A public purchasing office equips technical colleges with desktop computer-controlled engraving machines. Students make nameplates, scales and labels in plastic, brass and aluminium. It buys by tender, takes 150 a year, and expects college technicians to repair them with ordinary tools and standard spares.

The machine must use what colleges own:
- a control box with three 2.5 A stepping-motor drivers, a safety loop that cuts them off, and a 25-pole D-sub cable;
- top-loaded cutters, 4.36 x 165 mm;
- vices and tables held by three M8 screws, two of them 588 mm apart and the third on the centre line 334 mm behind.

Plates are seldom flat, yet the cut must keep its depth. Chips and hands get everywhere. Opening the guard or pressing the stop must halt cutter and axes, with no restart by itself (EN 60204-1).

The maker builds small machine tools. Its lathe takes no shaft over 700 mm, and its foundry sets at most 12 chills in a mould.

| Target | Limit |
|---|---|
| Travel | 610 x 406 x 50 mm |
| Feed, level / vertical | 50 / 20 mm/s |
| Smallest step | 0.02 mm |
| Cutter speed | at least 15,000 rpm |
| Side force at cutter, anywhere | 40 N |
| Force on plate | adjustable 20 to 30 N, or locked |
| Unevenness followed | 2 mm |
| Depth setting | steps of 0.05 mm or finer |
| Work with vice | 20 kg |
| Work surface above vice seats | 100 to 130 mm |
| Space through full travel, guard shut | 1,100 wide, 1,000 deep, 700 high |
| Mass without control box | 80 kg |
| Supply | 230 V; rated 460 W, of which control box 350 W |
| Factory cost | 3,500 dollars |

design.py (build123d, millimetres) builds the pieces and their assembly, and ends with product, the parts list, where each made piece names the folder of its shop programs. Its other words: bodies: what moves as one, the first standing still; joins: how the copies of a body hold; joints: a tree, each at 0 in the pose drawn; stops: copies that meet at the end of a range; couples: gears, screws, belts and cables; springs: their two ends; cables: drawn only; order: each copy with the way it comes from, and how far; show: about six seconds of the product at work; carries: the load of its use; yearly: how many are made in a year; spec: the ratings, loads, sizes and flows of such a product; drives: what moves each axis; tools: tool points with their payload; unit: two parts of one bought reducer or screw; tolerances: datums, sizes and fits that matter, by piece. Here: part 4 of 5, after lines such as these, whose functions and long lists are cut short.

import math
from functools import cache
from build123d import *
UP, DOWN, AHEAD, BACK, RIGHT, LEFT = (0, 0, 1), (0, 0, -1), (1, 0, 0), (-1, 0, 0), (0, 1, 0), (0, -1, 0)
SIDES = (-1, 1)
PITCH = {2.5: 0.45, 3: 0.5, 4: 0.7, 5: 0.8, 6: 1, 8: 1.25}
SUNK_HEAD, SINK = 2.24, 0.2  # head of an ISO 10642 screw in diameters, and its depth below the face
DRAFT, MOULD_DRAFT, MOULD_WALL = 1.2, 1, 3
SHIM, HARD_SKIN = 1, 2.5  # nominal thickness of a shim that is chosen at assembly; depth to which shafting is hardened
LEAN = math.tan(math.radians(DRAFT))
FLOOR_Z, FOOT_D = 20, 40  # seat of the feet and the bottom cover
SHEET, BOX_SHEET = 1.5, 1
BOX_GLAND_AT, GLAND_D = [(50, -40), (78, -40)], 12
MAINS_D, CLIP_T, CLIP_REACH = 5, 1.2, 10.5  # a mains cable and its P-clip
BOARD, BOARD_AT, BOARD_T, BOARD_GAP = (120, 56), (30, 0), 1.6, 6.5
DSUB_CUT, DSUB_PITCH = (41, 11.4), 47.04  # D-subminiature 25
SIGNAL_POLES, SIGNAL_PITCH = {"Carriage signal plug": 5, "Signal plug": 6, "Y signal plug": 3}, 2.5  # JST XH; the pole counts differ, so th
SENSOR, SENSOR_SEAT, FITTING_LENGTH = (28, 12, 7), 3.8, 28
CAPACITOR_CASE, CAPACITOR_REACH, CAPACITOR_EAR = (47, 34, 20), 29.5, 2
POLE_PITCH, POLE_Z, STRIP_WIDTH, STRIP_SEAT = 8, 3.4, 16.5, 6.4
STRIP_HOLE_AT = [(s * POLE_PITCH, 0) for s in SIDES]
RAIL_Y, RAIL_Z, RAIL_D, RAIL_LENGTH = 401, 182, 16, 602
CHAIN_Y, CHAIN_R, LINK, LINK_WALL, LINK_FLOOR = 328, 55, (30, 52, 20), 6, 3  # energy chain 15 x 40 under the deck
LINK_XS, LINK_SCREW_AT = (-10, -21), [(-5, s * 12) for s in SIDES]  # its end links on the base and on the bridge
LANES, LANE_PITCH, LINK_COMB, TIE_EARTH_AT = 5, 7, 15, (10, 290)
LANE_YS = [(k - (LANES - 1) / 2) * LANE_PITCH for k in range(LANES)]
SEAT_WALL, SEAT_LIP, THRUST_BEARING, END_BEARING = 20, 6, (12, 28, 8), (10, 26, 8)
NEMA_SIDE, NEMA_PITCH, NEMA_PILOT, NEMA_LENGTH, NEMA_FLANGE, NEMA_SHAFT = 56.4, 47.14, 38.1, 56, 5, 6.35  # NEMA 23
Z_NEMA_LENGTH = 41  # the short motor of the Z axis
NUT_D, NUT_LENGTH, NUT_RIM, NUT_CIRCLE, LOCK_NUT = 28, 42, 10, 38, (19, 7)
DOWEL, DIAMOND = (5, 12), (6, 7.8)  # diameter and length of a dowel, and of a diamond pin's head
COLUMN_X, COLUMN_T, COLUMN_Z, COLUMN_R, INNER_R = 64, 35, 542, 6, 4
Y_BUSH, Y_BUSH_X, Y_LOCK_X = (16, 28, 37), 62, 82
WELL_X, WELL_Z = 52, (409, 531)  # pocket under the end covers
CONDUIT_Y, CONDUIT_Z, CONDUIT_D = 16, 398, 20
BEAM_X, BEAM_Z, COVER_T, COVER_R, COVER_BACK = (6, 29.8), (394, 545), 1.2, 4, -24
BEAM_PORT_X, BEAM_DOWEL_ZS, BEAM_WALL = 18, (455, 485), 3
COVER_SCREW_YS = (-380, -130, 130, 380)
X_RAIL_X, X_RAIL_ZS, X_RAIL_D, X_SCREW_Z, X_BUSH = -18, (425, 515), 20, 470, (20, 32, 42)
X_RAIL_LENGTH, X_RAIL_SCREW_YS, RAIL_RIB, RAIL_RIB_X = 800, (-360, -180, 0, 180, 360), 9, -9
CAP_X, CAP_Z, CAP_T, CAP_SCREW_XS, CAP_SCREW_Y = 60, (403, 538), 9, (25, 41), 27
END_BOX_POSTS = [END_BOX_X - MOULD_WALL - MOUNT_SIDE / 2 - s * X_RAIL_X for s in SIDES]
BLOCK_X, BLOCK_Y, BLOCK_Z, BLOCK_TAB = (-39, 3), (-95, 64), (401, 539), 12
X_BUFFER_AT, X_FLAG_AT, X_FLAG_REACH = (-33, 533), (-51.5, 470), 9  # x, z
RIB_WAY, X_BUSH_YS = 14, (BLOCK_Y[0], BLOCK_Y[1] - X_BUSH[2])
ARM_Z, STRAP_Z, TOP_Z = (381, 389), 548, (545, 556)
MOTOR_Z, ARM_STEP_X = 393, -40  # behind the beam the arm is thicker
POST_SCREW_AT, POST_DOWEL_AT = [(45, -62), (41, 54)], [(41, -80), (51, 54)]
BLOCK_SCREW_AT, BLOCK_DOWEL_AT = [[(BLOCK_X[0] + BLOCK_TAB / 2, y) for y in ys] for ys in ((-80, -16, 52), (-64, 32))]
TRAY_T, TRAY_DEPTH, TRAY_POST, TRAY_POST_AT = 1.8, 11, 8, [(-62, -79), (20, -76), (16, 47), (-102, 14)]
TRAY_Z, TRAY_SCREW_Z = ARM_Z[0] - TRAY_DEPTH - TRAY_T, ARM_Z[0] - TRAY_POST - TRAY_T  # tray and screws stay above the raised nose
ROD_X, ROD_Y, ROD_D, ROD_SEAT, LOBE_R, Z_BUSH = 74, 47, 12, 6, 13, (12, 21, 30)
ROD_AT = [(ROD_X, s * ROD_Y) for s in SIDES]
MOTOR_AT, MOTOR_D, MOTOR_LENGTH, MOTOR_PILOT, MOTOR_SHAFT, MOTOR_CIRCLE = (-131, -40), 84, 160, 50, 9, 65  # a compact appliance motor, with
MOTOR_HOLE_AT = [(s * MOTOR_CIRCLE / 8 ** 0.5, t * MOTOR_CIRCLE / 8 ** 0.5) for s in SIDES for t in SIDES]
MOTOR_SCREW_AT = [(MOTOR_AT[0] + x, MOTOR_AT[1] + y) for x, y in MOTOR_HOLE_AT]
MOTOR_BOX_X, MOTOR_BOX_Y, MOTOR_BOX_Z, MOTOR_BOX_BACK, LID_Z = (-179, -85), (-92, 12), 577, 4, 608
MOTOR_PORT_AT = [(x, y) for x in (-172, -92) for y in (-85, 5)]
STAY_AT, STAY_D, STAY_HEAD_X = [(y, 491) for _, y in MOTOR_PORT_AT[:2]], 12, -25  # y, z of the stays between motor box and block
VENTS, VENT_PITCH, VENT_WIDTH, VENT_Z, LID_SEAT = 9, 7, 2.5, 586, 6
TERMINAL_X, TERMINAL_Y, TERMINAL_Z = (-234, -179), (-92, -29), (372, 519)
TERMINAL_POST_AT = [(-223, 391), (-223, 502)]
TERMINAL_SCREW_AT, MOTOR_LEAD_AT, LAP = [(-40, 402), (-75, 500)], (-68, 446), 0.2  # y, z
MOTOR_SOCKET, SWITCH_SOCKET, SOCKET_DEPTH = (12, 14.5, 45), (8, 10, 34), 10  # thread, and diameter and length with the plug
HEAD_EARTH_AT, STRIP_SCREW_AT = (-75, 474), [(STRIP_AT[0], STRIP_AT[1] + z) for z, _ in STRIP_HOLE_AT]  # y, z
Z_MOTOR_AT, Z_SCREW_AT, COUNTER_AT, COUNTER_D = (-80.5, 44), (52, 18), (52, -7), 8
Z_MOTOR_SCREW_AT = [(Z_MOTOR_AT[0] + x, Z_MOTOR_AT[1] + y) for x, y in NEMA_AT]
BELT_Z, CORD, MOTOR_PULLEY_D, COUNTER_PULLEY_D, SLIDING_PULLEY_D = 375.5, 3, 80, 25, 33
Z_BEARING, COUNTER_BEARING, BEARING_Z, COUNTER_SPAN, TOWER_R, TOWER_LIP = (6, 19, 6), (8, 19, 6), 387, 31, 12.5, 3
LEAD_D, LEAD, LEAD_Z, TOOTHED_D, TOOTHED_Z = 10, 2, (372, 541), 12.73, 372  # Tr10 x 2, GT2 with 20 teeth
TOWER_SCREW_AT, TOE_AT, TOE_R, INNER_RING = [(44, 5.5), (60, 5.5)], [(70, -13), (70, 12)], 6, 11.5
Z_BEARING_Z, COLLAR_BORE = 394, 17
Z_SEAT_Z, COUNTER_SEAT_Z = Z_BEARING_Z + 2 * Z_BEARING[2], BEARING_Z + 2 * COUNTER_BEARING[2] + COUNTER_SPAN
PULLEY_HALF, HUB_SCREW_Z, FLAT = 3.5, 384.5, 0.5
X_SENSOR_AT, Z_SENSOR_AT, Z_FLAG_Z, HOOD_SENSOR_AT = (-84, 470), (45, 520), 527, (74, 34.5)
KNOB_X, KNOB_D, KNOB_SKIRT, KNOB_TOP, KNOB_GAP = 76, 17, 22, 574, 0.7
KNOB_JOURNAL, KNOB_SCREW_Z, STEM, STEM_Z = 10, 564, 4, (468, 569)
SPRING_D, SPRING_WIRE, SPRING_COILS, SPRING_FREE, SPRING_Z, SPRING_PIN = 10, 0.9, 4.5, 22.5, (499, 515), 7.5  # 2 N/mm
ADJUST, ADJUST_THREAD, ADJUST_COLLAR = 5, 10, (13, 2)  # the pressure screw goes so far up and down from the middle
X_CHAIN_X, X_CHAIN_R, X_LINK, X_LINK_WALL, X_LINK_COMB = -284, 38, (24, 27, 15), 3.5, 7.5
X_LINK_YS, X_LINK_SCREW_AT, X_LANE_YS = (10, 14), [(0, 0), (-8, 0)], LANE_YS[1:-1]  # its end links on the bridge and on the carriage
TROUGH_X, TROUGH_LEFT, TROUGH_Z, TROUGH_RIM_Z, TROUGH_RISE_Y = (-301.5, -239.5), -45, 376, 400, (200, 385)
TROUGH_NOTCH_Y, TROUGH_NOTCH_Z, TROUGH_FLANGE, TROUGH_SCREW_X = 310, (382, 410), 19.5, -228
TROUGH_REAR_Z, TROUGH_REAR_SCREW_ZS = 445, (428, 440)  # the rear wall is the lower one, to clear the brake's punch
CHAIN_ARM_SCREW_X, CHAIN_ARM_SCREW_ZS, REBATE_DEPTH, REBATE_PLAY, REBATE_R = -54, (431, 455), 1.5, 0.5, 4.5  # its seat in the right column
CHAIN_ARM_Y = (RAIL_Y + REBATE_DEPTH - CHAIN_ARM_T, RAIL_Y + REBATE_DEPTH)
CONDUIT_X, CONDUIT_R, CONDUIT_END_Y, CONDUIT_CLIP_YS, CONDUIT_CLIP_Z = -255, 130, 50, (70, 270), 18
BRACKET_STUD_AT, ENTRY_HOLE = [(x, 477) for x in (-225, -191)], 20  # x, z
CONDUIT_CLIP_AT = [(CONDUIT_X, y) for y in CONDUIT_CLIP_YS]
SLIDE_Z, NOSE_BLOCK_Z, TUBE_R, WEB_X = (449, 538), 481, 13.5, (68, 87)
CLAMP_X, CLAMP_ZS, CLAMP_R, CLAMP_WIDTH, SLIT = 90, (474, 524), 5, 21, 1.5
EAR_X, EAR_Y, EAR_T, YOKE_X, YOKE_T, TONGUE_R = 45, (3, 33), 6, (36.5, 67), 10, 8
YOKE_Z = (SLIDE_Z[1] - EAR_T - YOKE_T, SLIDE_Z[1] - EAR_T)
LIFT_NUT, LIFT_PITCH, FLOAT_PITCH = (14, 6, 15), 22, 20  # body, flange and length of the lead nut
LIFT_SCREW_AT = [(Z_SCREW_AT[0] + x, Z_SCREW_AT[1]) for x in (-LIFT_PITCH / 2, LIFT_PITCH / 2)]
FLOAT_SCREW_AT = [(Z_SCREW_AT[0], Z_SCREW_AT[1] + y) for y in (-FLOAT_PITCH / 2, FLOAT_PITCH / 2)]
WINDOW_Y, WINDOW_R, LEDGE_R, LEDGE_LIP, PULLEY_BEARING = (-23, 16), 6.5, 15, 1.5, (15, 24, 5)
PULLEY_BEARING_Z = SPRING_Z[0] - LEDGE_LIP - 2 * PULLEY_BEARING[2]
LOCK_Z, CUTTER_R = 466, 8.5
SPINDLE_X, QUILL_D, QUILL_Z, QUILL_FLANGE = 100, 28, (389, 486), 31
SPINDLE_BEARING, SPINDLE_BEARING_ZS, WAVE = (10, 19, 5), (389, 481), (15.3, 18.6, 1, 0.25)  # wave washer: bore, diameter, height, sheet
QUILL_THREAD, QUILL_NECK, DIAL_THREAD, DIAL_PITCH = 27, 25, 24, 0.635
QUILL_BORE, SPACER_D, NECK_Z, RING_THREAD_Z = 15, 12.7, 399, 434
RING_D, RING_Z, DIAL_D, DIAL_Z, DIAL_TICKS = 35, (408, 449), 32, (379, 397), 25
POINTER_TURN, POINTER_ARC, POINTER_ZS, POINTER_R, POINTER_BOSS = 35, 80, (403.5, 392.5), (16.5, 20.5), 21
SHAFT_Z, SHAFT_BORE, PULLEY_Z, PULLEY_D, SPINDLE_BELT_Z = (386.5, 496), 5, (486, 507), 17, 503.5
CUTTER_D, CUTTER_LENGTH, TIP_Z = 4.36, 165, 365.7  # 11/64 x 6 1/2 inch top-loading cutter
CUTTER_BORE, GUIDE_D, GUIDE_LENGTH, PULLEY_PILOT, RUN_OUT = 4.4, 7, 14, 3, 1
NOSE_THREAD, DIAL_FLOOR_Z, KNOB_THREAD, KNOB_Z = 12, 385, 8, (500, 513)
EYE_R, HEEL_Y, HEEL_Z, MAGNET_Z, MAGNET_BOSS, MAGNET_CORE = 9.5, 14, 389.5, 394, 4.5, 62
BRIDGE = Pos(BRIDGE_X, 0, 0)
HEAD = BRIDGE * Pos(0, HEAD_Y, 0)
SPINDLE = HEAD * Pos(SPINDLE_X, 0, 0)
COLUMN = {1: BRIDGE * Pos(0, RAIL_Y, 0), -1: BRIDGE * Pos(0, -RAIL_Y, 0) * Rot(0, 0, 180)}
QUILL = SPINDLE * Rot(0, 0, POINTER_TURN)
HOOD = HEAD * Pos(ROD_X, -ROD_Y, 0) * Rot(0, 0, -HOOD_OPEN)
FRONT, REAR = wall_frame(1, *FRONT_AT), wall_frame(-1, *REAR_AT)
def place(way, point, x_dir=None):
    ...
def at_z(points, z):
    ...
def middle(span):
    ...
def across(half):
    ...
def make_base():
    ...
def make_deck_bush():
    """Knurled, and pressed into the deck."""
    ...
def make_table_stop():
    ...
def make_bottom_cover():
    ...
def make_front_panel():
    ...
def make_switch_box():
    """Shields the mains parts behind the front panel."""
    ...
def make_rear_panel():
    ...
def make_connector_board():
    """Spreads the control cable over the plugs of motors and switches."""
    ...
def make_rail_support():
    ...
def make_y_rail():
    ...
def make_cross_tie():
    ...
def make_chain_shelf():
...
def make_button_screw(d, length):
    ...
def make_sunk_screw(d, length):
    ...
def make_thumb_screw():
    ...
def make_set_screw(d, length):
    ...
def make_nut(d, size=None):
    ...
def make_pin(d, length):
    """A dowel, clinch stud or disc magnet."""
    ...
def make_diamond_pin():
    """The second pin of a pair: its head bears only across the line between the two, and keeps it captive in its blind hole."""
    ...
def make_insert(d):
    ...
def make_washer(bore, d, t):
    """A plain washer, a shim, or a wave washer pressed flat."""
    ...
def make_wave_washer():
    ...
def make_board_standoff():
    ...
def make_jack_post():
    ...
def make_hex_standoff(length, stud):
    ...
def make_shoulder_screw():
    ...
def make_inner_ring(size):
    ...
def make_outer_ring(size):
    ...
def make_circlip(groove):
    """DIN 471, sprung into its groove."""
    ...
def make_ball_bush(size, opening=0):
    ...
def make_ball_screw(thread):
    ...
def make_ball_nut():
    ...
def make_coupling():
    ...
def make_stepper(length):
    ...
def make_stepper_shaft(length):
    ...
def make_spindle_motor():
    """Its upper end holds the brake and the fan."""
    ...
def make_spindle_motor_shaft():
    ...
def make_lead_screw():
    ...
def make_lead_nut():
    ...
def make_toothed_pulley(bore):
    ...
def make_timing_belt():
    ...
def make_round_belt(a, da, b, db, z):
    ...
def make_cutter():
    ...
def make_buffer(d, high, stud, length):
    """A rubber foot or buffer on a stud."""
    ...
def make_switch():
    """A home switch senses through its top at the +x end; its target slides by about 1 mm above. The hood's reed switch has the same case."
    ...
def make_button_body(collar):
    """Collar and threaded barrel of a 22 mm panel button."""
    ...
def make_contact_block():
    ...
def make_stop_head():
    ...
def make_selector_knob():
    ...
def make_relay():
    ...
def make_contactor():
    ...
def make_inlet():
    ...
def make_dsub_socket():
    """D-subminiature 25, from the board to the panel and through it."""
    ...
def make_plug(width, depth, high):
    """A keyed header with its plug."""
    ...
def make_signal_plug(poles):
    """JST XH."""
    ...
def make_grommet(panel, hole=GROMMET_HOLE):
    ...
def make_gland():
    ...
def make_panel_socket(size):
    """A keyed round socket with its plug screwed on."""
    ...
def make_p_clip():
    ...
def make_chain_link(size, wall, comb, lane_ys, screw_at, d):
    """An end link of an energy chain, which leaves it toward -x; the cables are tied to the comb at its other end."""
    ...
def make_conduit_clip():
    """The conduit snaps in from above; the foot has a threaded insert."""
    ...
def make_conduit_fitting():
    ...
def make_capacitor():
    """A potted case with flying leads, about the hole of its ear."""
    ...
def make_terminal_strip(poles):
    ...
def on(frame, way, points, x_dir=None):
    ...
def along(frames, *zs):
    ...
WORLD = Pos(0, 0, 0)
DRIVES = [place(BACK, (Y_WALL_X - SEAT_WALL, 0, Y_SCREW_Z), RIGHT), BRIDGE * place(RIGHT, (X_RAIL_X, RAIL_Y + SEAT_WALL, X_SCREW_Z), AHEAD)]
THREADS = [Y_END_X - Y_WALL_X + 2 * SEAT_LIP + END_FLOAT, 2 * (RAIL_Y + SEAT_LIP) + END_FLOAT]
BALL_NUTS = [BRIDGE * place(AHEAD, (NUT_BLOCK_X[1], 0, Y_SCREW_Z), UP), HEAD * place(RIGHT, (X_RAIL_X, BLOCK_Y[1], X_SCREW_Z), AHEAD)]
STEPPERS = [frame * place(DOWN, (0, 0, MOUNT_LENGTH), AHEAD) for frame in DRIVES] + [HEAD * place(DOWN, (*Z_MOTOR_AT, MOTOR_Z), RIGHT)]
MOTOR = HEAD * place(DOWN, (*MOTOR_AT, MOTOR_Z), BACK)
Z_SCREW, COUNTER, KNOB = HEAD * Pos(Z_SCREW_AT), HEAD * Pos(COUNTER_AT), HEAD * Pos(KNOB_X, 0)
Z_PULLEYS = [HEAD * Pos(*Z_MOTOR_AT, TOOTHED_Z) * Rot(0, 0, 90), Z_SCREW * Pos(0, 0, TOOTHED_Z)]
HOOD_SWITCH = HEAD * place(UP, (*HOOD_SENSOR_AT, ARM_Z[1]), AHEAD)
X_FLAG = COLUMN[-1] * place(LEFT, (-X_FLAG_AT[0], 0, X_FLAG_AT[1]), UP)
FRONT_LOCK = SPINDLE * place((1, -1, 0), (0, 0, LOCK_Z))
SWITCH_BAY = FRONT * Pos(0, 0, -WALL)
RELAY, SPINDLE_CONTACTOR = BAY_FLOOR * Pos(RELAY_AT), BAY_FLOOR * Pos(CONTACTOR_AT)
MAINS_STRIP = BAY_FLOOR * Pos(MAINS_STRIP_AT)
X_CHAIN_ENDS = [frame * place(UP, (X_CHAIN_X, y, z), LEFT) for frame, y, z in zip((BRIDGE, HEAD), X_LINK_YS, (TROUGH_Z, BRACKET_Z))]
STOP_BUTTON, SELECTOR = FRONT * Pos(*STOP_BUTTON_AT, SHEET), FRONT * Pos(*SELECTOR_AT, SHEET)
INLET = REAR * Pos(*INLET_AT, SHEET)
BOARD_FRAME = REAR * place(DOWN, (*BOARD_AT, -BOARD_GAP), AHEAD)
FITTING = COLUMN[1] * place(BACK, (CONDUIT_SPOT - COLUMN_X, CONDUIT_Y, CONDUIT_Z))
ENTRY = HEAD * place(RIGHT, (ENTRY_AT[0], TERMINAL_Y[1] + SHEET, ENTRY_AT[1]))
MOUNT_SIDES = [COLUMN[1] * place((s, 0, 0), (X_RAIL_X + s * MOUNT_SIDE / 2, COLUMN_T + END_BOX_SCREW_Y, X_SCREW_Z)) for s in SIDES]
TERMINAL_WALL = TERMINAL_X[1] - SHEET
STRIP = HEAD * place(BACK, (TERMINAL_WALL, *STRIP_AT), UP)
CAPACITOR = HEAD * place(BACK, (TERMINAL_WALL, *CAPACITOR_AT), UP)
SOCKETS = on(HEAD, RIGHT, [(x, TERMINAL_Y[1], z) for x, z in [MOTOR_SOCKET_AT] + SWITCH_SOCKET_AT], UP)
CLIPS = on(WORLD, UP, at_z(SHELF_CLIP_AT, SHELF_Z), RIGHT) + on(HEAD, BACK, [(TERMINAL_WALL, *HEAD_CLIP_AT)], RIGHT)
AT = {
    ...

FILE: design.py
    "Beam screw": [BRIDGE * place((0, s, 0), (BEAM_PORT_X, s * (RAIL_Y + SEAT_WALL), z)) for s in SIDES for z in X_RAIL_ZS],
    "Beam cover screw": on(BRIDGE, DOWN, [(BEAM_PORT_X, y, BEAM_Z[0]) for y in COVER_SCREW_YS]),
    "X rail": on(BRIDGE, RIGHT, [(X_RAIL_X, 0, z) for z in X_RAIL_ZS], AHEAD),
    "X rail screw": on(BRIDGE, AHEAD, [(BEAM_X[1] - SINK, y, z) for z in X_RAIL_ZS for y in X_RAIL_SCREW_YS]),
    "End cap insert": on(COLUMN[-1], UP, [(-x, CAP_SCREW_Y, WELL_Z[1]) for x in CAP_SCREW_XS]),
    "End cap screw": on(COLUMN[-1], UP, [(-x, CAP_SCREW_Y, COLUMN_Z - COLUMN_R * LEAN) for x in CAP_SCREW_XS]),
    "End box screw": [frame * Pos(0, 0, length + MOULD_WALL + 0.07) for frame, length in zip(MOUNT_SIDES, END_BOX_POSTS)],
    "Chain arm screw": on(BRIDGE, LEFT, [(CHAIN_ARM_SCREW_X, CHAIN_ARM_Y[0], z) for z in CHAIN_ARM_SCREW_ZS]),
    "Trough screw with thread lock": on(BRIDGE, LEFT, [(TROUGH_SCREW_X, CHAIN_ARM_Y[0] - SHEET, z) for z in CHAIN_ARM_SCREW_ZS]) + on(BRIDGE, BACK, [(TROUGH_X[0], middle(CHAIN_ARM_Y), z) for z in TROUGH_REAR_SCREW_ZS]),
    "Conduit clip": on(BRIDGE, UP, at_z(CONDUIT_CLIP_AT, TROUGH_Z), AHEAD),
    "Conduit clip screw": on(BRIDGE, DOWN, at_z(CONDUIT_CLIP_AT, TROUGH_Z - SHEET)),
    "X chain end link": X_CHAIN_ENDS,
    "X chain screw": [p for frame in X_CHAIN_ENDS for p in on(frame, UP, at_z(X_LINK_SCREW_AT, LINK_FLOOR))],
    "X chain nut": [p for frame in X_CHAIN_ENDS for p in on(frame, DOWN, at_z(X_LINK_SCREW_AT, -SHEET), RIGHT)],
    "Bracket stud": on(HEAD, RIGHT, [(x, TERMINAL_Y[1] - SHEET, z) for x, z in BRACKET_STUD_AT]),
    "Bracket nut": on(HEAD, RIGHT, [(x, TERMINAL_Y[1] + SHEET, z) for x, z in BRACKET_STUD_AT]),
    "X ball bush": on(HEAD, RIGHT, [(X_RAIL_X, y, z) for y in X_BUSH_YS for z in X_RAIL_ZS], AHEAD),
    "X bush screw": on(HEAD, BACK, [(BLOCK_X[0], y + X_BUSH[2] / 2, z) for y in X_BUSH_YS for z in X_RAIL_ZS]),
    "Arm dowel": on(HEAD, UP, at_z(BLOCK_DOWEL_AT + POST_DOWEL_AT, ARM_Z[1] - DOWEL[1] / 2)),
    "Post dowel": on(HEAD, UP, at_z(POST_DOWEL_AT, TOP_Z[0] - DOWEL[1] / 2)),
    "Arm screw": on(HEAD, DOWN, at_z(BLOCK_SCREW_AT, ARM_Z[0])),
    "Strap screw": on(HEAD, UP, at_z(BLOCK_SCREW_AT, TOP_Z[1] - 4)),
    "Lower post screw": on(HEAD, DOWN, at_z(POST_SCREW_AT, ARM_Z[0])),
    "Upper post screw": on(HEAD, UP, at_z(POST_SCREW_AT, TOP_Z[1] - 6)),
    "Z rod": on(HEAD, UP, at_z(ROD_AT, 0)),
    "Z rod screw": on(HEAD, AHEAD, [(x + ROD_D / 2 + 6, y, middle(TOP_Z)) for x, y in ROD_AT]),
    "Bearing block screw": on(HEAD, DOWN, at_z(TOWER_SCREW_AT, ARM_Z[0] + SINK)),
    "Z bearing inner ring": along([Z_SCREW], Z_BEARING_Z + Z_BEARING[2], Z_BEARING_Z),
    "Counter bearing inner ring": along([COUNTER], COUNTER_SEAT_Z - COUNTER_BEARING[2], BEARING_Z),
    "Pulley bearing inner ring": along([COUNTER], PULLEY_BEARING_Z + PULLEY_BEARING[2], PULLEY_BEARING_Z),
    "Spindle motor screw": on(HEAD, DOWN, at_z(MOTOR_SCREW_AT, ARM_Z[0] + SINK)),
    "Z motor screw": on(HEAD, UP, at_z(Z_MOTOR_SCREW_AT, MOTOR_Z + NEMA_FLANGE)),
    "Toothed pulley screw": [frame * place(AHEAD, (d / 2 - FLAT + 5, 0, HUB_SCREW_Z - TOOTHED_Z)) for frame, d in zip(Z_PULLEYS, (NEMA_SHAFT, Z_BEARING[0]))],
    "Motor box screw": on(HEAD, DOWN, at_z(MOTOR_PORT_AT, ARM_Z[0] + SINK)),
    "Stay": on(HEAD, AHEAD, [(MOTOR_BOX_X[1], y, z) for y, z in STAY_AT]),
    "Stay screw": on(HEAD, AHEAD, [(STAY_HEAD_X, y, z) for y, z in STAY_AT]),
    "Lid screw": on(HEAD, UP, at_z(MOTOR_PORT_AT, MOTOR_BOX_Z + LID_SEAT)),
    "Tray standoff": on(HEAD, DOWN, at_z(TRAY_POST_AT, ARM_Z[0])),
    "Tray screw": on(HEAD, DOWN, at_z(TRAY_POST_AT, TRAY_SCREW_Z)),
    "Terminal box screw": on(HEAD, BACK, [(TERMINAL_WALL, y, z) for y, z in TERMINAL_SCREW_AT]),
    "Switch socket": SOCKETS[1:],
    "Switch socket nut": [frame * place(DOWN, (0, 0, -SHEET), AHEAD) for frame in SOCKETS[1:]],
    "Terminal strip screw": on(STRIP, UP, at_z(STRIP_HOLE_AT, STRIP_SEAT)),
    "Terminal post": on(HEAD, RIGHT, [(x, TERMINAL_Y[0] + SHEET, z) for x, z in TERMINAL_POST_AT]),
    "Terminal post screw": [HEAD * place((0, s, 0), (x, y, z)) for y, s in zip(TERMINAL_Y, SIDES) for x, z in TERMINAL_POST_AT],
    "Z ball bush": on(HEAD, UP, [(x, y, z) for z in (SLIDE_Z[0], SLIDE_Z[1] - Z_BUSH[2]) for x, y in ROD_AT]),
    "Slide clamp screw": [HEAD * place((0, s, 0), (CLAMP_X, s * (ROD_Y + CLAMP_WIDTH / 2), z)) for s in SIDES for z in CLAMP_ZS],
    "Float screw": on(HEAD, UP, at_z(FLOAT_SCREW_AT, YOKE_Z[1])),
    "Lead nut screw": on(HEAD, UP, at_z(LIFT_SCREW_AT, YOKE_Z[1])),
    "Spindle bearing inner ring": along([SPINDLE], *SPINDLE_BEARING_ZS),
}
AT["Stepper shaft"] = AT["Stepper motor"]
for kind in ("Thrust", "End", "Z", "Counter", "Pulley", "Spindle"):
    AT[f"{kind} bearing outer ring"] = AT[f"{kind} bearing inner ring"]


if __name__ == "__main__":
    assembly = Compound(children=[
        WORLD * make_base(),  # Base-1
        WORLD * make_bottom_cover(),  # Bottom cover-1
        *[p * make_button_screw(4, 8) for p in AT["Bottom cover screw"]],  # Bottom cover screw
        WORLD * make_chain_shelf(),  # Chain shelf-1
        *[p * make_button_screw(4, 10) for p in AT["Shelf screw"]],  # Shelf screw
        *[p * make_chain_link(LINK, LINK_WALL, LINK_COMB, LANE_YS, LINK_SCREW_AT, 4) for p in AT["Chain end link"]],  # Chain end link
        *[p * make_button_screw(4, 10) for p in AT["Chain link screw"]],  # Chain link screw
        *[p * make_p_clip() for p in AT["Cable clip"]],  # Cable clip
        *[p * make_button_screw(4, 10) for p in AT["Shelf clip screw"]],  # Shelf clip screw
        *[p * make_nut(4) for p in AT["Shelf nut"]],  # Shelf nut
        COLUMN[1] * make_cable_guard(),  # Cable guard-1
        *[p * make_button_screw(3, 8) for p in AT["Guard screw"]],  # Guard screw
        *[p * make_button_screw(4, 8) for p in AT["Frame earth screw"]],  # Frame earth screw
        *[p * make_buffer(FOOT_D, FLOOR_Z, 8, 23) for p in AT["Foot"]],  # Foot
        *[p * make_deck_bush() for p in AT["Deck bush"]],  # Deck bush
        *[p * make_table_stop() for p in AT["Table stop"]],  # Table stop
        *[p * make_cap_screw(5, 16) for p in AT["Table stop screw"]],  # Table stop screw
        FRONT * make_front_panel(),  # Front panel-1
        *[p * make_pin(4, 16) for p in AT["Panel stud"]],  # Panel stud
        *[p * make_nut(4) for p in AT["Panel nut"]],  # Panel nut
        STOP_BUTTON * make_button_body(5),  # Stop button body-1
        STOP_BUTTON * make_stop_head(),  # Stop button head-1
        STOP_BUTTON * make_contact_block(),  # Stop button contacts-1
        SELECTOR * make_button_body(9),  # Selector switch body-1
        SELECTOR * make_selector_knob(),  # Selector switch knob-1
        SELECTOR * make_contact_block(),  # Selector switch contacts-1
        SWITCH_BAY * make_switch_box(),  # Switch box-1
        RELAY * make_relay(),  # Spindle relay-1
        SPINDLE_CONTACTOR * make_contactor(),  # Contactor-1
        *[p * make_pin(4, 10) for p in AT["Relay stud"]],  # Relay stud
        *[p * make_nut(4) for p in AT["Relay nut"]],  # Relay nut
        *[p * make_pin(4, 10) for p in AT["Earth stud"]],  # Earth stud
        *[p * make_nut(4) for p in AT["Earth nut"]],  # Earth nut
        *[p * make_grommet(BOX_SHEET) for p in AT["Switch box grommet"]],  # Switch box grommet
        *[p * make_gland() for p in AT["Mains gland"]],  # Mains gland
        *[p * make_nut(GLAND_D) for p in AT["Gland nut"]],  # Gland nut
        MAINS_STRIP * make_terminal_strip(4),  # Mains strip-1
        *[p * make_cap_screw(2.5, 10) for p in AT["Mains strip screw"]],  # Mains strip screw
        *[p * make_nut(2.5) for p in AT["Mains strip nut"]],  # Mains strip nut
        REAR * make_rear_panel(),  # Rear panel-1
        *[p * make_button_screw(4, 8) for p in AT["Rear panel screw"]],  # Rear panel screw
        INLET * make_inlet(),  # Mains inlet-1
        *[p * make_sunk_screw(3, 8) for p in AT["Inlet screw"]],  # Inlet screw
        *[p * make_nut(3) for p in AT["Inlet nut"]],  # Inlet nut
        *[p * make_board_standoff() for p in AT["Board standoff"]],  # Board standoff
        BOARD_FRAME * make_connector_board(),  # Connector board-1
        *[p * make_button_screw(3, 8) for p in AT["Board screw"]],  # Board screw
        REAR * Pos(*BOARD_AT, -BOARD_GAP) * make_dsub_socket(),  # Control socket-1
        *[p * make_jack_post() for p in AT["Jack post"]],  # Jack post
        *[p * make_plug(15.8, 8.5, 16) for p in AT["Motor plug"]],  # Motor plug
        *[p * make_signal_plug(SIGNAL_POLES["Carriage signal plug"]) for p in AT["Carriage signal plug"]],  # Carriage signal plug
        *[p * make_signal_plug(SIGNAL_POLES["Signal plug"]) for p in AT["Signal plug"]],  # Signal plug
        *[p * make_signal_plug(SIGNAL_POLES["Y signal plug"]) for p in AT["Y signal plug"]],  # Y signal plug
        *[p * make_rail_support() for p in AT["Rail support"]],  # Rail support
        *[p * make_y_rail() for p in AT["Y rail"]],  # Y rail
        *[p * make_cap_screw(5, 45) for p in AT["Rail screw"]],  # Rail screw
        *[p * make_buffer(15, 25, 4, 10) for p in AT["Long buffer"]],  # Long buffer
        *[p * make_buffer(15, 8, 4, 10) for p in AT["Short buffer"]],  # Short buffer
        WORLD * make_y_bracket(),  # Y bracket-1
        *[p * make_cap_screw(6, 20) for p in AT["Y bracket screw"]],  # Y bracket screw
        WORLD * make_end_block(),  # End block-1
        *[p * make_cap_screw(6, 25) for p in AT["End block screw"]],  # End block screw
        *[p * make_pin(*DOWEL) for p in AT["Y dowel"]],  # Y dowel
        DRIVES[0] * make_ball_screw(THREADS[0]),  # Y ball screw-1
        BALL_NUTS[0] * make_ball_nut(),  # Y ball nut-1
        DRIVES[1] * make_ball_screw(THREADS[1]),  # X ball screw-1
        BALL_NUTS[1] * make_ball_nut(),  # X ball nut-1
        *[p * make_cap_screw(5, 20) for p in AT["Ball nut screw"]],  # Ball nut screw
        *[p * make_inner_ring(THRUST_BEARING) for p in AT["Thrust bearing inner ring"]],  # Thrust bearing inner ring
        *[p * make_outer_ring(THRUST_BEARING) for p in AT["Thrust bearing outer ring"]],  # Thrust bearing outer ring
        *[p * make_inner_ring(END_BEARING) for p in AT["End bearing inner ring"]],  # End bearing inner ring
        *[p * make_outer_ring(END_BEARING) for p in AT["End bearing outer ring"]],  # End bearing outer ring
        *[p * make_circlip(9.6) for p in AT["Circlip"]],  # Circlip
        *[p * make_nut(THRUST_BEARING[0], LOCK_NUT) for p in AT["Bearing nut"]],  # Bearing nut
        *[p * make_washer(THRUST_BEARING[1] - 4, THRUST_BEARING[1] - 0.1, SHIM) for p in AT["Thrust shim"]],  # Thrust shim
        *[p * make_motor_mount() for p in AT["Motor mount"]],  # Motor mount
        *[p * make_coupling() for p in AT["Coupling"]],  # Coupling
        *[p * make_stepper(NEMA_LENGTH) for p in AT["Stepper motor"]],  # Stepper motor
        *[p * make_stepper_shaft(NEMA_LENGTH) for p in AT["Stepper shaft"]],  # Stepper shaft
        *[p * make_cap_screw(5, 60) for p in AT["Mount screw"]],  # Mount screw
        *[p * make_switch() for p in AT["Home switch"]],  # Home switch
        *[p * make_cap_screw(3, 10) for p in AT["Home switch screw"]],  # Home switch screw
        BRIDGE * make_cross_tie(),  # Cross tie-1
        BRIDGE * make_nut_block(),  # Nut block-1
        BRIDGE * make_nut_block_shim(),  # Nut block shim-1
        *[p * make_washer(5.3, 10, 1) for p in AT["Nut block washer"]],  # Nut block washer
        *[p * make_cap_screw(5, 25) for p in AT["Nut block screw"]],  # Nut block screw
        *[p * make_cap_screw(5, 40) for p in AT["Tie screw"]],  # Tie screw
        COLUMN[-1] * make_left_column(),  # Left column-1
        COLUMN[1] * make_right_column(),  # Right column-1
        *[p * make_ball_bush(Y_BUSH, 80) for p in AT["Y ball bush"]],  # Y ball bush

        *[p * make_set_screw(5, 16) for p in AT["Y bush screw"]],  # Y bush screw
        *[p * make_column_cover() for p in AT["Column cover"]],  # Column cover
        *[p * make_button_screw(4, 10) for p in AT["Column cover screw"]],  # Column cover screw
        BRIDGE * make_beam(),  # Beam-1
        *[p * make_pin(*DOWEL) for p in AT["Beam dowel"]],  # Beam dowel
        *[p * make_diamond_pin() for p in AT["Diamond pin"]],  # Diamond pin
        *[p * make_cap_screw(8, 40) for p in AT["Beam screw"]],  # Beam screw
        BRIDGE * make_beam_cover(),  # Beam cover-1
        *[p * make_button_screw(4, 10) for p in AT["Beam cover screw"]],  # Beam cover screw
        *[p * make_x_rail() for p in AT["X rail"]],  # X rail
        *[p * make_sunk_screw(5, 50) for p in AT["X rail screw"]],  # X rail screw
        X_FLAG * Pos(0, 0, X_FLAG_REACH) * make_cap_screw(5, 20),  # X flag screw-1
        X_FLAG * make_nut(5),  # X flag nut-1
        COLUMN[-1] * make_end_cap(),  # End cap-1
        *[p * make_insert(4) for p in AT["End cap insert"]],  # End cap insert
        *[p * make_button_screw(4, 16) for p in AT["End cap screw"]],  # End cap screw
        COLUMN[1] * make_end_box(),  # End box-1
        MOUNT_SIDES[0] * make_hex_standoff(END_BOX_POSTS[0], 6),  # Short standoff-1
        MOUNT_SIDES[1] * make_hex_standoff(END_BOX_POSTS[1], 6),  # Long standoff-1
        *[p * make_button_screw(4, 10) for p in AT["End box screw"]],  # End box screw
        FITTING * make_conduit_fitting(),  # Conduit fitting-1
        BRIDGE * make_chain_arm(),  # Chain arm-1
        *[p * make_cap_screw(5, 20) for p in AT["Chain arm screw"]],  # Chain arm screw
        BRIDGE * make_chain_trough(),  # Chain trough-1
        *[p * make_button_screw(4, 10) for p in AT["Trough screw with thread lock"]],  # Trough screw with thread lock
        *[p * make_conduit_clip() for p in AT["Conduit clip"]],  # Conduit clip
        *[p * make_button_screw(4, 8) for p in AT["Conduit clip screw"]],  # Conduit clip screw
        *[p * make_chain_link(X_LINK, X_LINK_WALL, X_LINK_COMB, X_LANE_YS, X_LINK_SCREW_AT, 3) for p in AT["X chain end link"]],  # X chain end link
        *[p * make_button_screw(3, 8) for p in AT["X chain screw"]],  # X chain screw
        *[p * make_nut(3) for p in AT["X chain nut"]],  # X chain nut
        HEAD * make_chain_bracket(),  # Chain bracket-1
        *[p * make_pin(4, 10) for p in AT["Bracket stud"]],  # Bracket stud
        *[p * make_nut(4) for p in AT["Bracket nut"]],  # Bracket nut
        ENTRY * make_grommet(2 * SHEET, ENTRY_HOLE),  # Entry grommet-1
        HEAD * make_carriage_block(),  # Carriage block-1
        *[p * make_ball_bush(X_BUSH, 60) for p in AT["X ball bush"]],  # X ball bush
        *[p * make_set_screw(5, 5) for p in AT["X bush screw"]],  # X bush screw
        HEAD * make_carriage_arm(),  # Carriage arm-1
        *[p * make_pin(*DOWEL) for p in AT["Arm dowel"]],  # Arm dowel
        *[p * make_cap_screw(5, 20) for p in AT["Arm screw"]],  # Arm screw
        HEAD * make_left_post(),  # Left post-1
        HEAD * make_right_post(),  # Right post-1
        *[p * make_pin(*DOWEL) for p in AT["Post dowel"]],  # Post dowel
        *[p * make_cap_screw(6, 20) for p in AT["Lower post screw"]],  # Lower post screw
        *[p * make_cap_screw(6, 16) for p in AT["Upper post screw"]],  # Upper post screw
        HEAD * make_top_plate(),  # Top plate-1
        *[p * make_cap_screw(4, 12) for p in AT["Strap screw"]],  # Strap screw
        *[p * make_z_rod() for p in AT["Z rod"]],  # Z rod
        *[p * make_set_screw(4, 6) for p in AT["Z rod screw"]],  # Z rod screw
        HEAD * make_bearing_block(),  # Bearing block-1
        *[p * make_sunk_screw(4, 20) for p in AT["Bearing block screw"]],  # Bearing block screw
        Z_SCREW * make_bearing_collar(),  # Bearing collar-1
        *[p * make_inner_ring(Z_BEARING) for p in AT["Z bearing inner ring"]],  # Z bearing inner ring
        *[p * make_outer_ring(Z_BEARING) for p in AT["Z bearing outer ring"]],  # Z bearing outer ring
        Z_SCREW * make_lead_screw(),  # Z lead screw-1
        Z_SCREW * Pos(0, 0, YOKE_Z[0]) * make_lead_nut(),  # Z lead nut-1
        HEAD * make_yoke(),  # Yoke-1
        *[p * make_cap_screw(3, 16) for p in AT["Lead nut screw"]],  # Lead nut screw
        Z_SCREW * place(DOWN, (0, 0, Z_BEARING_Z)) * make_nut(6),  # Z bearing nut-1
        *[p * make_shoulder_screw() for p in AT["Float screw"]],  # Float screw
        STEPPERS[2] * make_stepper(Z_NEMA_LENGTH),  # Z stepper motor-1
        STEPPERS[2] * make_stepper_shaft(Z_NEMA_LENGTH),  # Z stepper shaft-1
        *[p * make_cap_screw(4, 12) for p in AT["Z motor screw"]],  # Z motor screw
        Z_PULLEYS[0] * make_toothed_pulley(NEMA_SHAFT),  # Z motor pulley-1
        Z_PULLEYS[1] * make_toothed_pulley(Z_BEARING[0]),  # Z screw pulley-1
        *[p * make_set_screw(3, 5) for p in AT["Toothed pulley screw"]],  # Toothed pulley screw
        HEAD * make_timing_belt(),  # Z belt-1
        MOTOR * make_spindle_motor(),  # Spindle motor-1
        MOTOR * make_spindle_motor_shaft(),  # Spindle motor shaft-1
        *[p * make_sunk_screw(5, 20) for p in AT["Spindle motor screw"]],  # Spindle motor screw
        HEAD * Pos(MOTOR_AT) * make_motor_pulley(),  # Motor pulley-1
        COUNTER * make_counter_pulley(),  # Counter pulley-1
        HEAD * Pos(MOTOR_AT) * place(BACK, (FLAT - MOTOR_SHAFT / 2 - 5, 0, HUB_SCREW_Z)) * make_set_screw(4, 5),  # Pulley screw-1
        HEAD * make_round_belt(MOTOR_AT, MOTOR_PULLEY_D, COUNTER_AT, COUNTER_PULLEY_D, BELT_Z),  # Motor belt-1
        COUNTER * make_countershaft(),  # Countershaft-1
        COUNTER * make_counter_spacer(),  # Counter spacer-1
        COUNTER * make_sliding_pulley(),  # Sliding pulley-1
        *[p * make_inner_ring(PULLEY_BEARING) for p in AT["Pulley bearing inner ring"]],  # Pulley bearing inner ring
        *[p * make_outer_ring(PULLEY_BEARING) for p in AT["Pulley bearing outer ring"]],  # Pulley bearing outer ring
        COUNTER * Pos(0, 0, PULLEY_BEARING_Z - 1) * make_circlip(14.3),  # Pulley circlip-1
        *[p * make_inner_ring(COUNTER_BEARING) for p in AT["Counter bearing inner ring"]],  # Counter bearing inner ring
        *[p * make_outer_ring(COUNTER_BEARING) for p in AT["Counter bearing outer ring"]],  # Counter bearing outer ring
        HEAD * make_belt_tray(),  # Belt tray-1
        *[p * make_hex_standoff(TRAY_POST, 6) for p in AT["Tray standoff"]],  # Tray standoff
        *[p * make_button_screw(4, 6) for p in AT["Tray screw"]],  # Tray screw
        HEAD * make_motor_box(),  # Motor box-1
        *[p * make_sunk_screw(4, 20) for p in AT["Motor box screw"]],  # Motor box screw
        *[p * make_stay() for p in AT["Stay"]],  # Stay
        *[p * make_cap_screw(5, 70) for p in AT["Stay screw"]],  # Stay screw
        HEAD * make_motor_lid(),  # Motor lid-1
        *[p * make_cap_screw(4, 16) for p in AT["Lid screw"]],  # Lid screw
        HEAD * make_terminal_box(),  # Terminal box-1
        *[p * make_button_screw(4, 6) for p in AT["Terminal box screw"]],  # Terminal box screw
        HEAD * place(BACK, (TERMINAL_WALL, *HEAD_EARTH_AT)) * make_button_screw(4, 6),  # Earth screw-1
        STRIP * make_terminal_strip(6),  # Terminal strip-1
        *[p * make_cap_screw(2.5, 12) for p in AT["Terminal strip screw"]],  # Terminal strip screw
        CAPACITOR * make_capacitor(),  # Run capacitor-1
        CAPACITOR * Pos(0, 0, CAPACITOR_EAR) * make_button_screw(4, 8),  # Capacitor screw-1
        CLIPS[2] * Pos(0, 0, 2 * CLIP_T) * make_button_screw(4, 8),  # Head clip screw-1
        HEAD * place(BACK, (TERMINAL_WALL, *MOTOR_LEAD_AT)) * make_grommet(SHEET),  # Terminal box grommet-1
        SOCKETS[0] * make_panel_socket(MOTOR_SOCKET),  # Motor socket-1
        SOCKETS[0] * place(DOWN, (0, 0, -SHEET), AHEAD) * make_nut(MOTOR_SOCKET[0]),  # Motor socket nut-1
        *[p * make_panel_socket(SWITCH_SOCKET) for p in AT["Switch socket"]],  # Switch socket
        *[p * make_nut(SWITCH_SOCKET[0]) for p in AT["Switch socket nut"]],  # Switch socket nut
        *[p * make_hex_standoff(TERMINAL_Y[1] - TERMINAL_Y[0] - 2 * SHEET, 0) for p in AT["Terminal post"]],  # Terminal post
        *[p * make_button_screw(4, 8) for p in AT["Terminal post screw"]],  # Terminal post screw
        HEAD * make_terminal_cover(),  # Terminal cover-1
        KNOB * make_pressure_knob(),  # Pressure knob-1
        KNOB * Pos(0, 0, TOP_Z[1]) * make_washer(10.5, 20, 0.5),  # Knob washer-1
        KNOB * Pos(0, 0, TOP_Z[0] - 1) * make_circlip(9.6),  # Knob circlip-1
        KNOB * place(RIGHT, (0, STEM / 2 + 6, KNOB_SCREW_Z)) * make_set_screw(3, 6),  # Knob screw-1
        KNOB * make_pressure_stem(),  # Pressure stem-1
        KNOB * make_pressure_screw(),  # Pressure screw-1
        KNOB * Pos(0, 0, SPRING_Z[0]) * make_pressure_spring(),  # Pressure spring-1
        HEAD * make_z_slide(),  # Z slide-1
        *[p * make_ball_bush(Z_BUSH) for p in AT["Z ball bush"]],  # Z ball bush
        *[p * make_cap_screw(3, 20) for p in AT["Slide clamp screw"]],  # Slide clamp screw
        HEAD * place(RIGHT, (Z_SENSOR_AT[0], EAR_Y[1], Z_FLAG_Z)) * make_cap_screw(3, 6),  # Z flag screw-1
        SPINDLE * place(RIGHT, (0, QUILL_D / 2 + 30, LOCK_Z)) * make_cap_screw(4, 30),  # Side lock screw-1
        FRONT_LOCK * Pos(0, 0, QUILL_D / 2 + 10) * make_button_screw(4, 10),  # Front lock screw-1
        QUILL * make_quill(),  # Quill-1
        SPINDLE * make_ring_nut(),  # Ring nut-1
        *[p * make_inner_ring(SPINDLE_BEARING) for p in AT["Spindle bearing inner ring"]],  # Spindle bearing inner ring
        *[p * make_outer_ring(SPINDLE_BEARING) for p in AT["Spindle bearing outer ring"]],  # Spindle bearing outer ring
        SPINDLE * Pos(0, 0, SPINDLE_BEARING_ZS[1] - WAVE[2]) * make_wave_washer(),  # Wave washer-1
        SPINDLE * make_spindle_shaft(),  # Spindle shaft-1
        SPINDLE * make_cutter_guide(),  # Cutter guide-1
        SPINDLE * make_spindle_spacer(),  # Spindle spacer-1
        SPINDLE * make_spindle_pulley(),  # Spindle pulley-1
        HEAD * make_round_belt(COUNTER_AT, SLIDING_PULLEY_D, (SPINDLE_X, 0), PULLEY_D, SPINDLE_BELT_Z),  # Spindle belt-1
        SPINDLE * make_cutter_knob(),  # Cutter knob-1
        SPINDLE * place(AHEAD, (CUTTER_D / 2 + 4, 0, middle((PULLEY_Z[1], KNOB_Z[1])))) * make_set_screw(3, 4),  # Cutter screw-1
        SPINDLE * Pos(0, 0, TIP_Z) * make_cutter(),  # Cutter-1
        QUILL * make_depth_dial(),  # Depth dial-1
        SPINDLE * make_nose(),  # Nose-1
        QUILL * make_pointer(),  # Pointer-1
        QUILL * place(AHEAD, (POINTER_BOSS, 0, POINTER_ZS[1])) * make_insert(3),  # Pointer insert-1
        QUILL * place(AHEAD, (POINTER_BOSS, 0, POINTER_ZS[0])) * make_button_screw(3, 12),  # Pointer screw-1
        QUILL * place(AHEAD, (DIAL_D / 2 + 6, 0, POINTER_ZS[1])) * make_thumb_screw(),  # Dial lock screw-1
        HOOD * make_hood(),  # Hood-1
        HOOD * place(AHEAD, (ROD_D / 2, 2 * ROD_Y, MAGNET_Z)) * make_pin(6, 3),  # Hood magnet-1
        HOOD_SWITCH * make_switch(),  # Hood switch-1
        HOOD_SWITCH * Pos(0, 0, SENSOR_SEAT) * make_cap_screw(3, 10),  # Hood switch screw-1
    ])


# ---------------------------------------------------------------- product

def copies(*names, share=(0, 1)):
    """All copies of these pieces, or one of several equal shares of each. A name with its number stands for itself."""
    found = []
    for name in names:
        count = len(AT.get(name, [0])) // share[1]
        found += [name] if name[-1].isdigit() else [f"{name}-{share[0] * count + k + 1}" for k in range(count)]
    return found


FIRST, SECOND = (0, 2), (1, 2)


def spot(frame, *point):
    return [round(v, 2) for v in (frame * Pos(*point)).position]


def way_of(frame, way):
    return [round(v, 4) for v in (frame * Pos(way)).position - frame.position]


def made(material, finish, **more):
    return {"material": material, "finish": finish, **more}


def unit(name, material, finish, grams, **more):
    return {"bought": name, "material": material, "finish": finish, "grams": grams, **more}


def thread(male, d, z0, z1, pitch=None, at=(0, 0)):
    return {"male": male, "d": d, "pitch": pitch or PITCH[d], "from": [*at, z0], "to": [*at, z1]}


GREY, BLACK, ALU, FREE = "#cfd3d1 paint", "blackened steel", "aluminium 6061-T6", "free-cutting steel 11SMnPb30"
PROFILE, CAST, STRIP_STEEL, SHAFTING = "aluminium 6063-T6", "aluminium A356", "steel DC01", "hardened shaft steel"
MADE = {
    "Base": made(CAST, GREY), "Bottom cover": made("aluminium 5052-H32", "aluminium"), "Deck bush": made(FREE, BLACK), "Table stop": made(FREE, BLACK),
    "Front panel": made(STRIP_STEEL, GREY), "Rear panel": made(STRIP_STEEL, GREY), "Switch box": made("galvanised steel DX51D", "zinc steel"), "Connector board": made("FR4", "green plastic"),
    "Rail support": made(PROFILE, "aluminium"), "Y rail": made(SHAFTING, "steel"), "Y bracket": made(ALU, "aluminium"), "End block": made(ALU, "aluminium"),
    "Motor mount": made(ALU, "aluminium"), "Cross tie": made(ALU, "black anodised aluminium"), "Nut block": made(ALU, "aluminium"), "Cable guard": made("PA12", "black plastic"),
    "Left column": made(CAST, GREY), "Right column": made(CAST, GREY), "Column cover": made(STRIP_STEEL, GREY), "Beam": made(PROFILE, "aluminium"), "Beam cover": made(STRIP_STEEL, GREY),
    "X rail": made(SHAFTING, "steel"), "End cap": made("PA12", GREY), "End box": made("ABS", GREY),
    "Carriage block": made(ALU, GREY), "Carriage arm": made(ALU, GREY), "Left post": made(ALU, GREY), "Right post": made(ALU, GREY), "Top plate": made(ALU, GREY), "Z rod": made(SHAFTING, "steel"),
    "Bearing block": made(ALU, "aluminium"), "Motor pulley": made(ALU, "aluminium"), "Counter pulley": made(ALU, "aluminium"), "Countershaft": made("steel C45", "steel"),
    "Counter spacer": made(FREE, "steel"), "Sliding pulley": made("phosphor bronze", "bronze"), "Belt tray": made("ABS", "#cfd3d1 plastic"), "Motor box": made(PROFILE, GREY), "Motor lid": made("PA12", GREY),
    "Terminal box": made(STRIP_STEEL, GREY), "Terminal cover": made(STRIP_STEEL, GREY), "Pressure spring": made("spring steel", "steel"), "Z slide": made(ALU, GREY), "Hood": made("ABS", GREY),
    "Pressure knob": made(FREE, BLACK),
    "Quill": made(FREE, BLACK, threads=[thread(True, DIAL_THREAD, QUILL_Z[0], NECK_Z - 1.5, DIAL_PITCH), thread(True, QUILL_THREAD, RING_THREAD_Z, SLIDE_Z[0] - 1, 1)]),
    "Ring nut": made(FREE, BLACK, threads=[thread(False, QUILL_THREAD, RING_THREAD_Z + 2, RING_Z[1], 1)]),
    "Spindle shaft": made("steel C45", "steel", threads=[thread(True, SPINDLE_BEARING[0], PULLEY_Z[0] + PULLEY_PILOT, SHAFT_Z[1], 0.75)]), "Spindle spacer": made("mild steel S235", "steel"),
    "Cutter guide": made("phosphor bronze", "bronze"),
    "Spindle pulley": made(ALU, "aluminium", threads=[thread(False, SPINDLE_BEARING[0], PULLEY_Z[0] + PULLEY_PILOT + RUN_OUT, SHAFT_Z[1], 0.75), thread(False, KNOB_THREAD, SHAFT_Z[1] + 2.5, PULLEY_Z[1], 0.75)]),
    "Cutter knob": made("brass C360", "nickel", threads=[thread(True, KNOB_THREAD, KNOB_Z[0], PULLEY_Z[1] - 1.5, 0.75)]),
    "Depth dial": made(FREE, "nickel", threads=[thread(False, DIAL_THREAD, DIAL_FLOOR_Z + 2, DIAL_Z[1], DIAL_PITCH), thread(False, NOSE_THREAD, DIAL_Z[0], DIAL_FLOOR_Z, 1)]),
    "Nose": made("acetal (POM)", "white plastic", threads=[thread(True, NOSE_THREAD, DIAL_Z[0] + 1.5, DIAL_FLOOR_Z - 0.5, 1)]), "Pointer": made("PA12", "white plastic"),
    "Chain shelf": made("galvanised steel DX51D", "zinc steel"), "Nut block shim": made("stainless steel 304", "stainless steel"), "Bearing collar": made(FREE, "steel"), "Stay": made(ALU, "aluminium"),
    "Yoke": made(ALU, "aluminium", threads=[thread(False, ADJUST_THREAD, *YOKE_Z, 1, (KNOB_X, 0))]), "Pressure stem": made("stainless steel 303", "stainless steel"),
    "Pressure screw": made("brass C360", "brass", threads=[thread(True, ADJUST_THREAD, SPRING_Z[1] + ADJUST_COLLAR[1] + 1.5, YOKE_Z[1], 1)]),
    "Chain arm": made(ALU, "aluminium"), "Chain trough": made("aluminium 5052-H32", "aluminium"), "Chain bracket": made("galvanised steel DX51D", "zinc steel"),
}

# The float screws, the lead nut's screws, the Z flag screw and all set screws but the cutter's are fitted with thread lock.
STANDARD = {
    "ISO4762 M2.5x10": ["Mains strip screw"], "ISO4762 M2.5x12": ["Terminal strip screw"], "ISO4762 M3x6": ["Z flag screw"], "ISO4762 M3x10": ["Home switch screw", "Hood switch screw"],
    "ISO4762 M3x16": ["Lead nut screw"], "ISO4762 M3x20": ["Slide clamp screw"], "ISO4762 M4x12": ["Strap screw", "Z motor screw"], "ISO4762 M4x16": ["Lid screw"], "ISO4762 M4x30": ["Side lock screw"],
    "ISO4762 M5x16": ["Table stop screw"], "ISO4762 M5x20": ["Ball nut screw", "Arm screw", "X flag screw", "Chain arm screw"], "ISO4762 M5x25": ["Nut block screw"],
    "ISO4762 M5x40": ["Tie screw"], "ISO4762 M5x45": ["Rail screw"], "ISO4762 M5x60": ["Mount screw"], "ISO4762 M5x70": ["Stay screw"],
    "ISO4762 M6x16": ["Upper post screw"], "ISO4762 M6x20": ["Y bracket screw", "Lower post screw"], "ISO4762 M6x25": ["End block screw"], "ISO4762 M8x40": ["Beam screw"],
    "ISO7380 M3x8": ["Board screw", "Guard screw", "X chain screw"], "ISO7380 M3x12": ["Pointer screw"], "ISO7380 M4x6": ["Terminal box screw", "Earth screw", "Tray screw"],
    "ISO7380 M4x8": ["Bottom cover screw", "Frame earth screw", "Rear panel screw", "Terminal post screw", "Capacitor screw", "Head clip screw", "Conduit clip screw"],
    "ISO7380 M4x10": ["Column cover screw", "Beam cover screw", "End box screw", "Front lock screw", "Shelf screw", "Chain link screw", "Shelf clip screw", "Trough screw with thread lock"], "ISO7380 M4x16": ["End cap screw"],
    "ISO10642 M3x8": ["Inlet screw"], "ISO10642 M4x20": ["Bearing block screw", "Motor box screw"], "ISO10642 M5x20": ["Spindle motor screw"], "ISO10642 M5x50": ["X rail screw"],
    "ISO4026 M3x4": ["Cutter screw"], "ISO4026 M3x5": ["Toothed pulley screw"], "ISO4026 M3x6": ["Knob screw"], "ISO4026 M4x5": ["Pulley screw"], "ISO4026 M4x6": ["Z rod screw"], "ISO4026 M5x5": ["X bush screw"], "ISO4026 M5x16": ["Y bush screw"],
    "ISO4032 M2.5": ["Mains strip nut"], "ISO4032 M3": ["Inlet nut", "X chain nut"], "ISO4032 M4": ["Panel nut", "Relay nut", "Earth nut", "Shelf nut", "Bracket nut"], "ISO4032 M5": ["X flag nut"], "ISO7089 M5": ["Nut block washer"], "DIN137 M10": ["Knob washer"],
    "ISO2338 5x12": ["Y dowel", "Beam dowel", "Arm dowel", "Post dowel"], "STUD M4x16": ["Panel stud"], "STUD M4x10": ["Relay stud", "Earth stud", "Bracket stud"], "STANDOFF M3x8": ["Board standoff"], "MAGNET 6x3": ["Hood magnet"],
    "INSERT M3x4": ["Pointer insert"], "INSERT M4x6": ["End cap insert"],
    **{f"BEARING {number}": [f"{kind} bearing {ring} ring" for ring in ("inner", "outer")] for kind, number in (("End", 6000), ("Z", 626), ("Counter", 698), ("Pulley", 6802), ("Spindle", 6800))},
}
BLACK_SCREWS = ["Table stop screw", "Column cover screw", "End cap screw", "End box screw", "Side lock screw", "Front lock screw", "Y bush screw", "Z rod screw", "Terminal post screw"]
BRIGHT_SCREWS = ["Pointer screw", "Slide clamp screw"]

STOP_NAME, SELECTOR_NAME = "latching emergency stop switch, red mushroom 30, 22 mm hole, 2 NC, 230 V 3 A", "rotary selector switch 0 - I - START, with spring return from START, black knob, 22 mm hole, 2 NO, 230 V 3 A"
STEPPER_NAME, MOTOR_NAME = "NEMA stepper motor 23, 56 x 56, D shaft 6.35, 1.2 N m, 3.3 V 2.5 A", "single-phase induction motor 230 V 50 W 2700 rpm, 0.18 N m, input 95 W, with fan, thermal cut-out and spring-applied brake 0.4 N m, 10 W"
Z_STEPPER_NAME = "NEMA stepper motor 23, 56 x 41, D shaft 6.35, 0.55 N m, 2 V 2.5 A"
LEAD_NAME = "lead screw and nut Tr10 x 2, ends machined"
BARREL, BARREL_NUT = [thread(True, 22, -13, -0.5, 1.5)], [thread(False, 22, -13, -SHEET, 1.5)]
UNITS = {
    "Foot": unit("rubber foot with stud 40 x 20, M8 x 23", "rubber", "black rubber", 45, threads=[thread(True, 8, -23, 0)]),
    "Long buffer": unit("rubber buffer 15 x 25, stud M4 x 10", "rubber", "black rubber", 8, threads=[thread(True, 4, -10, 0)]),
    "Short buffer": unit("rubber buffer 15 x 8, stud M4 x 10", "rubber", "black rubber", 5, threads=[thread(True, 4, -10, 0)]),
    "Stop button body": unit(STOP_NAME, "pa6", "black plastic", 14, threads=BARREL), "Stop button head": unit(STOP_NAME, "pa6", "red plastic", 9),
    "Stop button contacts": unit(STOP_NAME, "pa6", "grey plastic", 32, threads=BARREL_NUT),
    "Selector switch body": unit(SELECTOR_NAME, "pa6", "black plastic", 14, threads=BARREL), "Selector switch knob": unit(SELECTOR_NAME, "pa6", "black plastic", 8),
    "Selector switch contacts": unit(SELECTOR_NAME, "pa6", "grey plastic", 20, threads=BARREL_NUT),
    "Spindle relay": unit("solid state relay 10 A, 24 to 380 V AC, control 3 to 32 V DC", "pa6", "black plastic", 103),
    "Contactor": unit("miniature contactor with screw ears, 3 NO, 230 V 6 A AC-3, coil 24 V DC 1.3 W with suppressor", "pa6", "grey plastic", 110),
    "Mains gland": unit("cable gland M12 x 1.5, clamps 3 to 6.5", "pa6", "grey plastic", 4, threads=[thread(True, GLAND_D, -8, 0, 1.5)]),
    "Gland nut": unit("gland lock nut M12 x 1.5", "pa6", "grey plastic", 1, threads=[thread(False, GLAND_D, 0, 5, 1.5)]),
    "Cable clip": unit("nylon P-clip for a 5 mm cable, 10 wide, hole 4.4", "pa6", "black plastic", 0.6),
    "Chain end link": unit("end link with strain relief comb, of an energy chain 15 x 40, R 55, 390 long", "pa6", "black plastic", 13),
    "X chain end link": unit(f"end link with strain relief comb, of an energy chain 10 x 20, R {X_CHAIN_R}, 440 long", "pa6", "black plastic", 4),
    **{name: unit(f"round panel socket M{d} with its plug, {poles} poles, 4 A", "brass", "nickel", grams, threads=[thread(True, d, -SOCKET_DEPTH, 0, pitch)])
       for name, d, pitch, poles, grams in (("Motor socket", MOTOR_SOCKET[0], 1, 4, 24), ("Switch socket", SWITCH_SOCKET[0], 0.5, 3, 9))},
    "Motor socket nut": unit("panel nut M12 x 1", "brass", "nickel", 6, threads=[thread(False, MOTOR_SOCKET[0], 0, 5, 1)]),
    "Switch socket nut": unit("panel nut M8 x 0.5", "brass", "nickel", 1, threads=[thread(False, SWITCH_SOCKET[0], 0, 3, 0.5)]),
    "Hood switch": unit("reed switch 28 x 12 x 7, NO, 100 V 0.5 A, hood interlock switch", "pa6", "black plastic", 4),
    "Mains inlet": unit("IEC appliance inlet C14, 10 A, with fuse, screwed, 4.8 mm tabs", "pa6", "black plastic", 20),  # its fuse is T 2 A
    "Jack post": unit("D-sub jack post, hexagon 5 x 5, stud M3 x 6, tapped 4-40 UNC", "brass", "nickel", 1, threads=[thread(True, 3, -6, 0)]),
    "Control socket": unit("D-sub socket, 25 poles, 5 A, upright on the board", "pa6", "nickel", 14, threads=[thread(False, 3, 0.5, BOARD_GAP, at=(x, 0)) for x in across(DSUB_PITCH / 2)]),
    "Motor plug": unit("JST VH header and plug, 4 poles, 10 A", "pa6", "white plastic", 3),
    **{name: unit(f"JST XH header and plug, {poles} poles, 3 A", "pa6", "white plastic", 1) for name, poles in SIGNAL_POLES.items()},
    **{f"{where} grommet": unit(f"rubber grommet for a 12 mm hole, 12 x 8, {panel} mm panel", "rubber", "black rubber", 0.8, flexible=True)
       for where, panel in (("Switch box", BOX_SHEET), ("Terminal box", SHEET))},
    "Entry grommet": unit("rubber grommet for a 20 mm hole, 20 x 16, 3 mm panel", "rubber", "black rubber", 1.2, flexible=True),
    **{name: unit(f"shaft circlip DIN 471 {d} x 1, groove {groove} x 1.1", "spring steel", "blackened spring steel", grams, flexible=True)
       for name, d, groove, grams in (("Circlip", 10, 9.6, 0.4), ("Knob circlip", 10, 9.6, 0.4), ("Pulley circlip", 15, 14.3, 0.7))},
    "Thrust shim": unit("laminated shim ring 24 x 27.9, 1.5 thick as sold, peeled in layers of 0.025", "stainless steel 304", "stainless steel", 1.3),
    "Diamond pin": unit("diamond locating pin, head 6 x 7.8, shank 5 x 6, hardened", "steel", "steel", 2),
    **{f"Thrust bearing {ring} ring": unit("angular contact ball bearing 7001, 12 x 28 x 8, sealed, ground for pairing face to face", "bearing steel", "steel", grams) for ring, grams in (("inner", 9), ("outer", 12))},
    "Bearing nut": unit("ball screw lock nut M12 x 1, 19 across flats, 7 high, with brass-tipped set screw", "steel", BLACK, 11, threads=[thread(False, THRUST_BEARING[0], 0, LOCK_NUT[1], 1)]),
    "Z bearing nut": unit("nylon-insert lock nut DIN 985 M6, 10 across flats, 6 high", "steel", "zinc steel", 2.4, threads=[thread(False, Z_BEARING[0], 0, 6)]),
    "Wave washer": unit("wave spring washer for a 19 mm bearing, 18.6 x 15.3 x 0.25, free 1.9, 25 N at 1 high", "spring steel", "steel", 0.2, flexible=True),
    "Dial lock screw": unit("knurled thumb screw M3 x 6, low, head 12 x 2.5", "stainless steel 303", "stainless steel", 2.4, threads=[thread(True, 3, -6, 0)]),
    "Coupling": unit("beam coupling 25 x 25, clamp hubs, bores 6.35 and 10, 2 N m", "aluminium", "aluminium", 26),
    "Stepper motor": unit(STEPPER_NAME, "laminated steel", "black paint", 680), "Stepper shaft": unit(STEPPER_NAME, "steel", "steel", 18),
    "Z stepper motor": unit(Z_STEPPER_NAME, "laminated steel", "black paint", 450), "Z stepper shaft": unit(Z_STEPPER_NAME, "steel", "steel", 14),
    "Home switch": unit("inductive proximity switch 28 x 12 x 7, senses steel at 4 mm and aluminium at 1.9, 12 to 24 V, NPN, home switch", "pa6", "black plastic", 6),
    "Y ball bush": unit("open linear ball bushing LM16UU-OP with wipers, 16 x 28 x 37, 774 N", "steel", "blackened steel", 55),
    "X ball bush": unit("open linear ball bushing LM20UU-OP with wipers, 20 x 32 x 42, 882 N", "steel", "steel", 70), "Z ball bush": unit("linear ball bush 12 x 21 x 30, 410 N", "steel", "steel", 31),
    "Conduit fitting": unit("conduit gland M20 x 1.5 for corrugated conduit 20", "pa6", "black plastic", 12, threads=[thread(True, CONDUIT_D, -9, 0, 1.5)]),
    "Conduit clip": unit("snap-in clip for corrugated conduit 20, 14 wide, M4 insert in its foot", "pa6", "black plastic", 4, threads=[thread(False, 4, 0, CONDUIT_CLIP_Z - CONDUIT_D / 2)]),
    "Z lead screw": unit(LEAD_NAME, "steel", "steel", 78, threads=[thread(True, Z_BEARING[0], HUB_SCREW_Z + 3, Z_BEARING_Z)]),
    "Z lead nut": unit(LEAD_NAME, "bronze", "bronze", 20, threads=[thread(False, 3, -LIFT_NUT[1], 0, at=(x, 0)) for x in across(LIFT_PITCH / 2)]),
    "Float screw": unit("shoulder screw 4 x 10, M3", "steel", BLACK, 2, threads=[thread(True, 3, -7, 0)]),
    **{name: unit(f"timing pulley GT2, 20 teeth, bore {bore}", "aluminium", "aluminium", 6, threads=[{"male": False, "d": 3, "pitch": PITCH[3], "from": [8, 0, HUB_SCREW_Z - TOOTHED_Z], "to": [bore / 2, 0, HUB_SCREW_Z - TOOTHED_Z]}])
       for name, bore in (("Z motor pulley", NEMA_SHAFT), ("Z screw pulley", Z_BEARING[0]))},
    "Z belt": unit("timing belt GT2, 6 wide, 310 long", "rubber", "black rubber", 3, flexible=True),
    "Motor belt": unit("round drive belt 3 mm, endless, 500 long", "polyurethane", "green plastic", 4.5, flexible=True),
    "Spindle belt": unit("round drive belt 3 mm, endless, 165 long", "polyurethane", "green plastic", 1.3, flexible=True),

    "Spindle motor": unit(MOTOR_NAME, "laminated steel", "black paint", 2800, threads=[thread(False, 5, -10, 0, at=p) for p in MOTOR_HOLE_AT]), "Spindle motor shaft": unit(MOTOR_NAME, "steel", "steel", 85),
    **{f"{kind} standoff": unit(f"male-female hexagon standoff M4 x {length:g} + 6, 7 across flats, brass", "brass", "brass", round(length / 3), threads=[thread(True, 4, -6, 0), thread(False, 4, max(2, length - 9), length)])
       for kind, length in zip(("Tray", "Short", "Long"), (TRAY_POST, *END_BOX_POSTS))},
    "Terminal post": unit("brass spacer pillar M4 x 60, tapped 9 deep at both ends", "brass", "brass", 20, threads=[thread(False, 4, z, z + 9) for z in (0, 51)]),
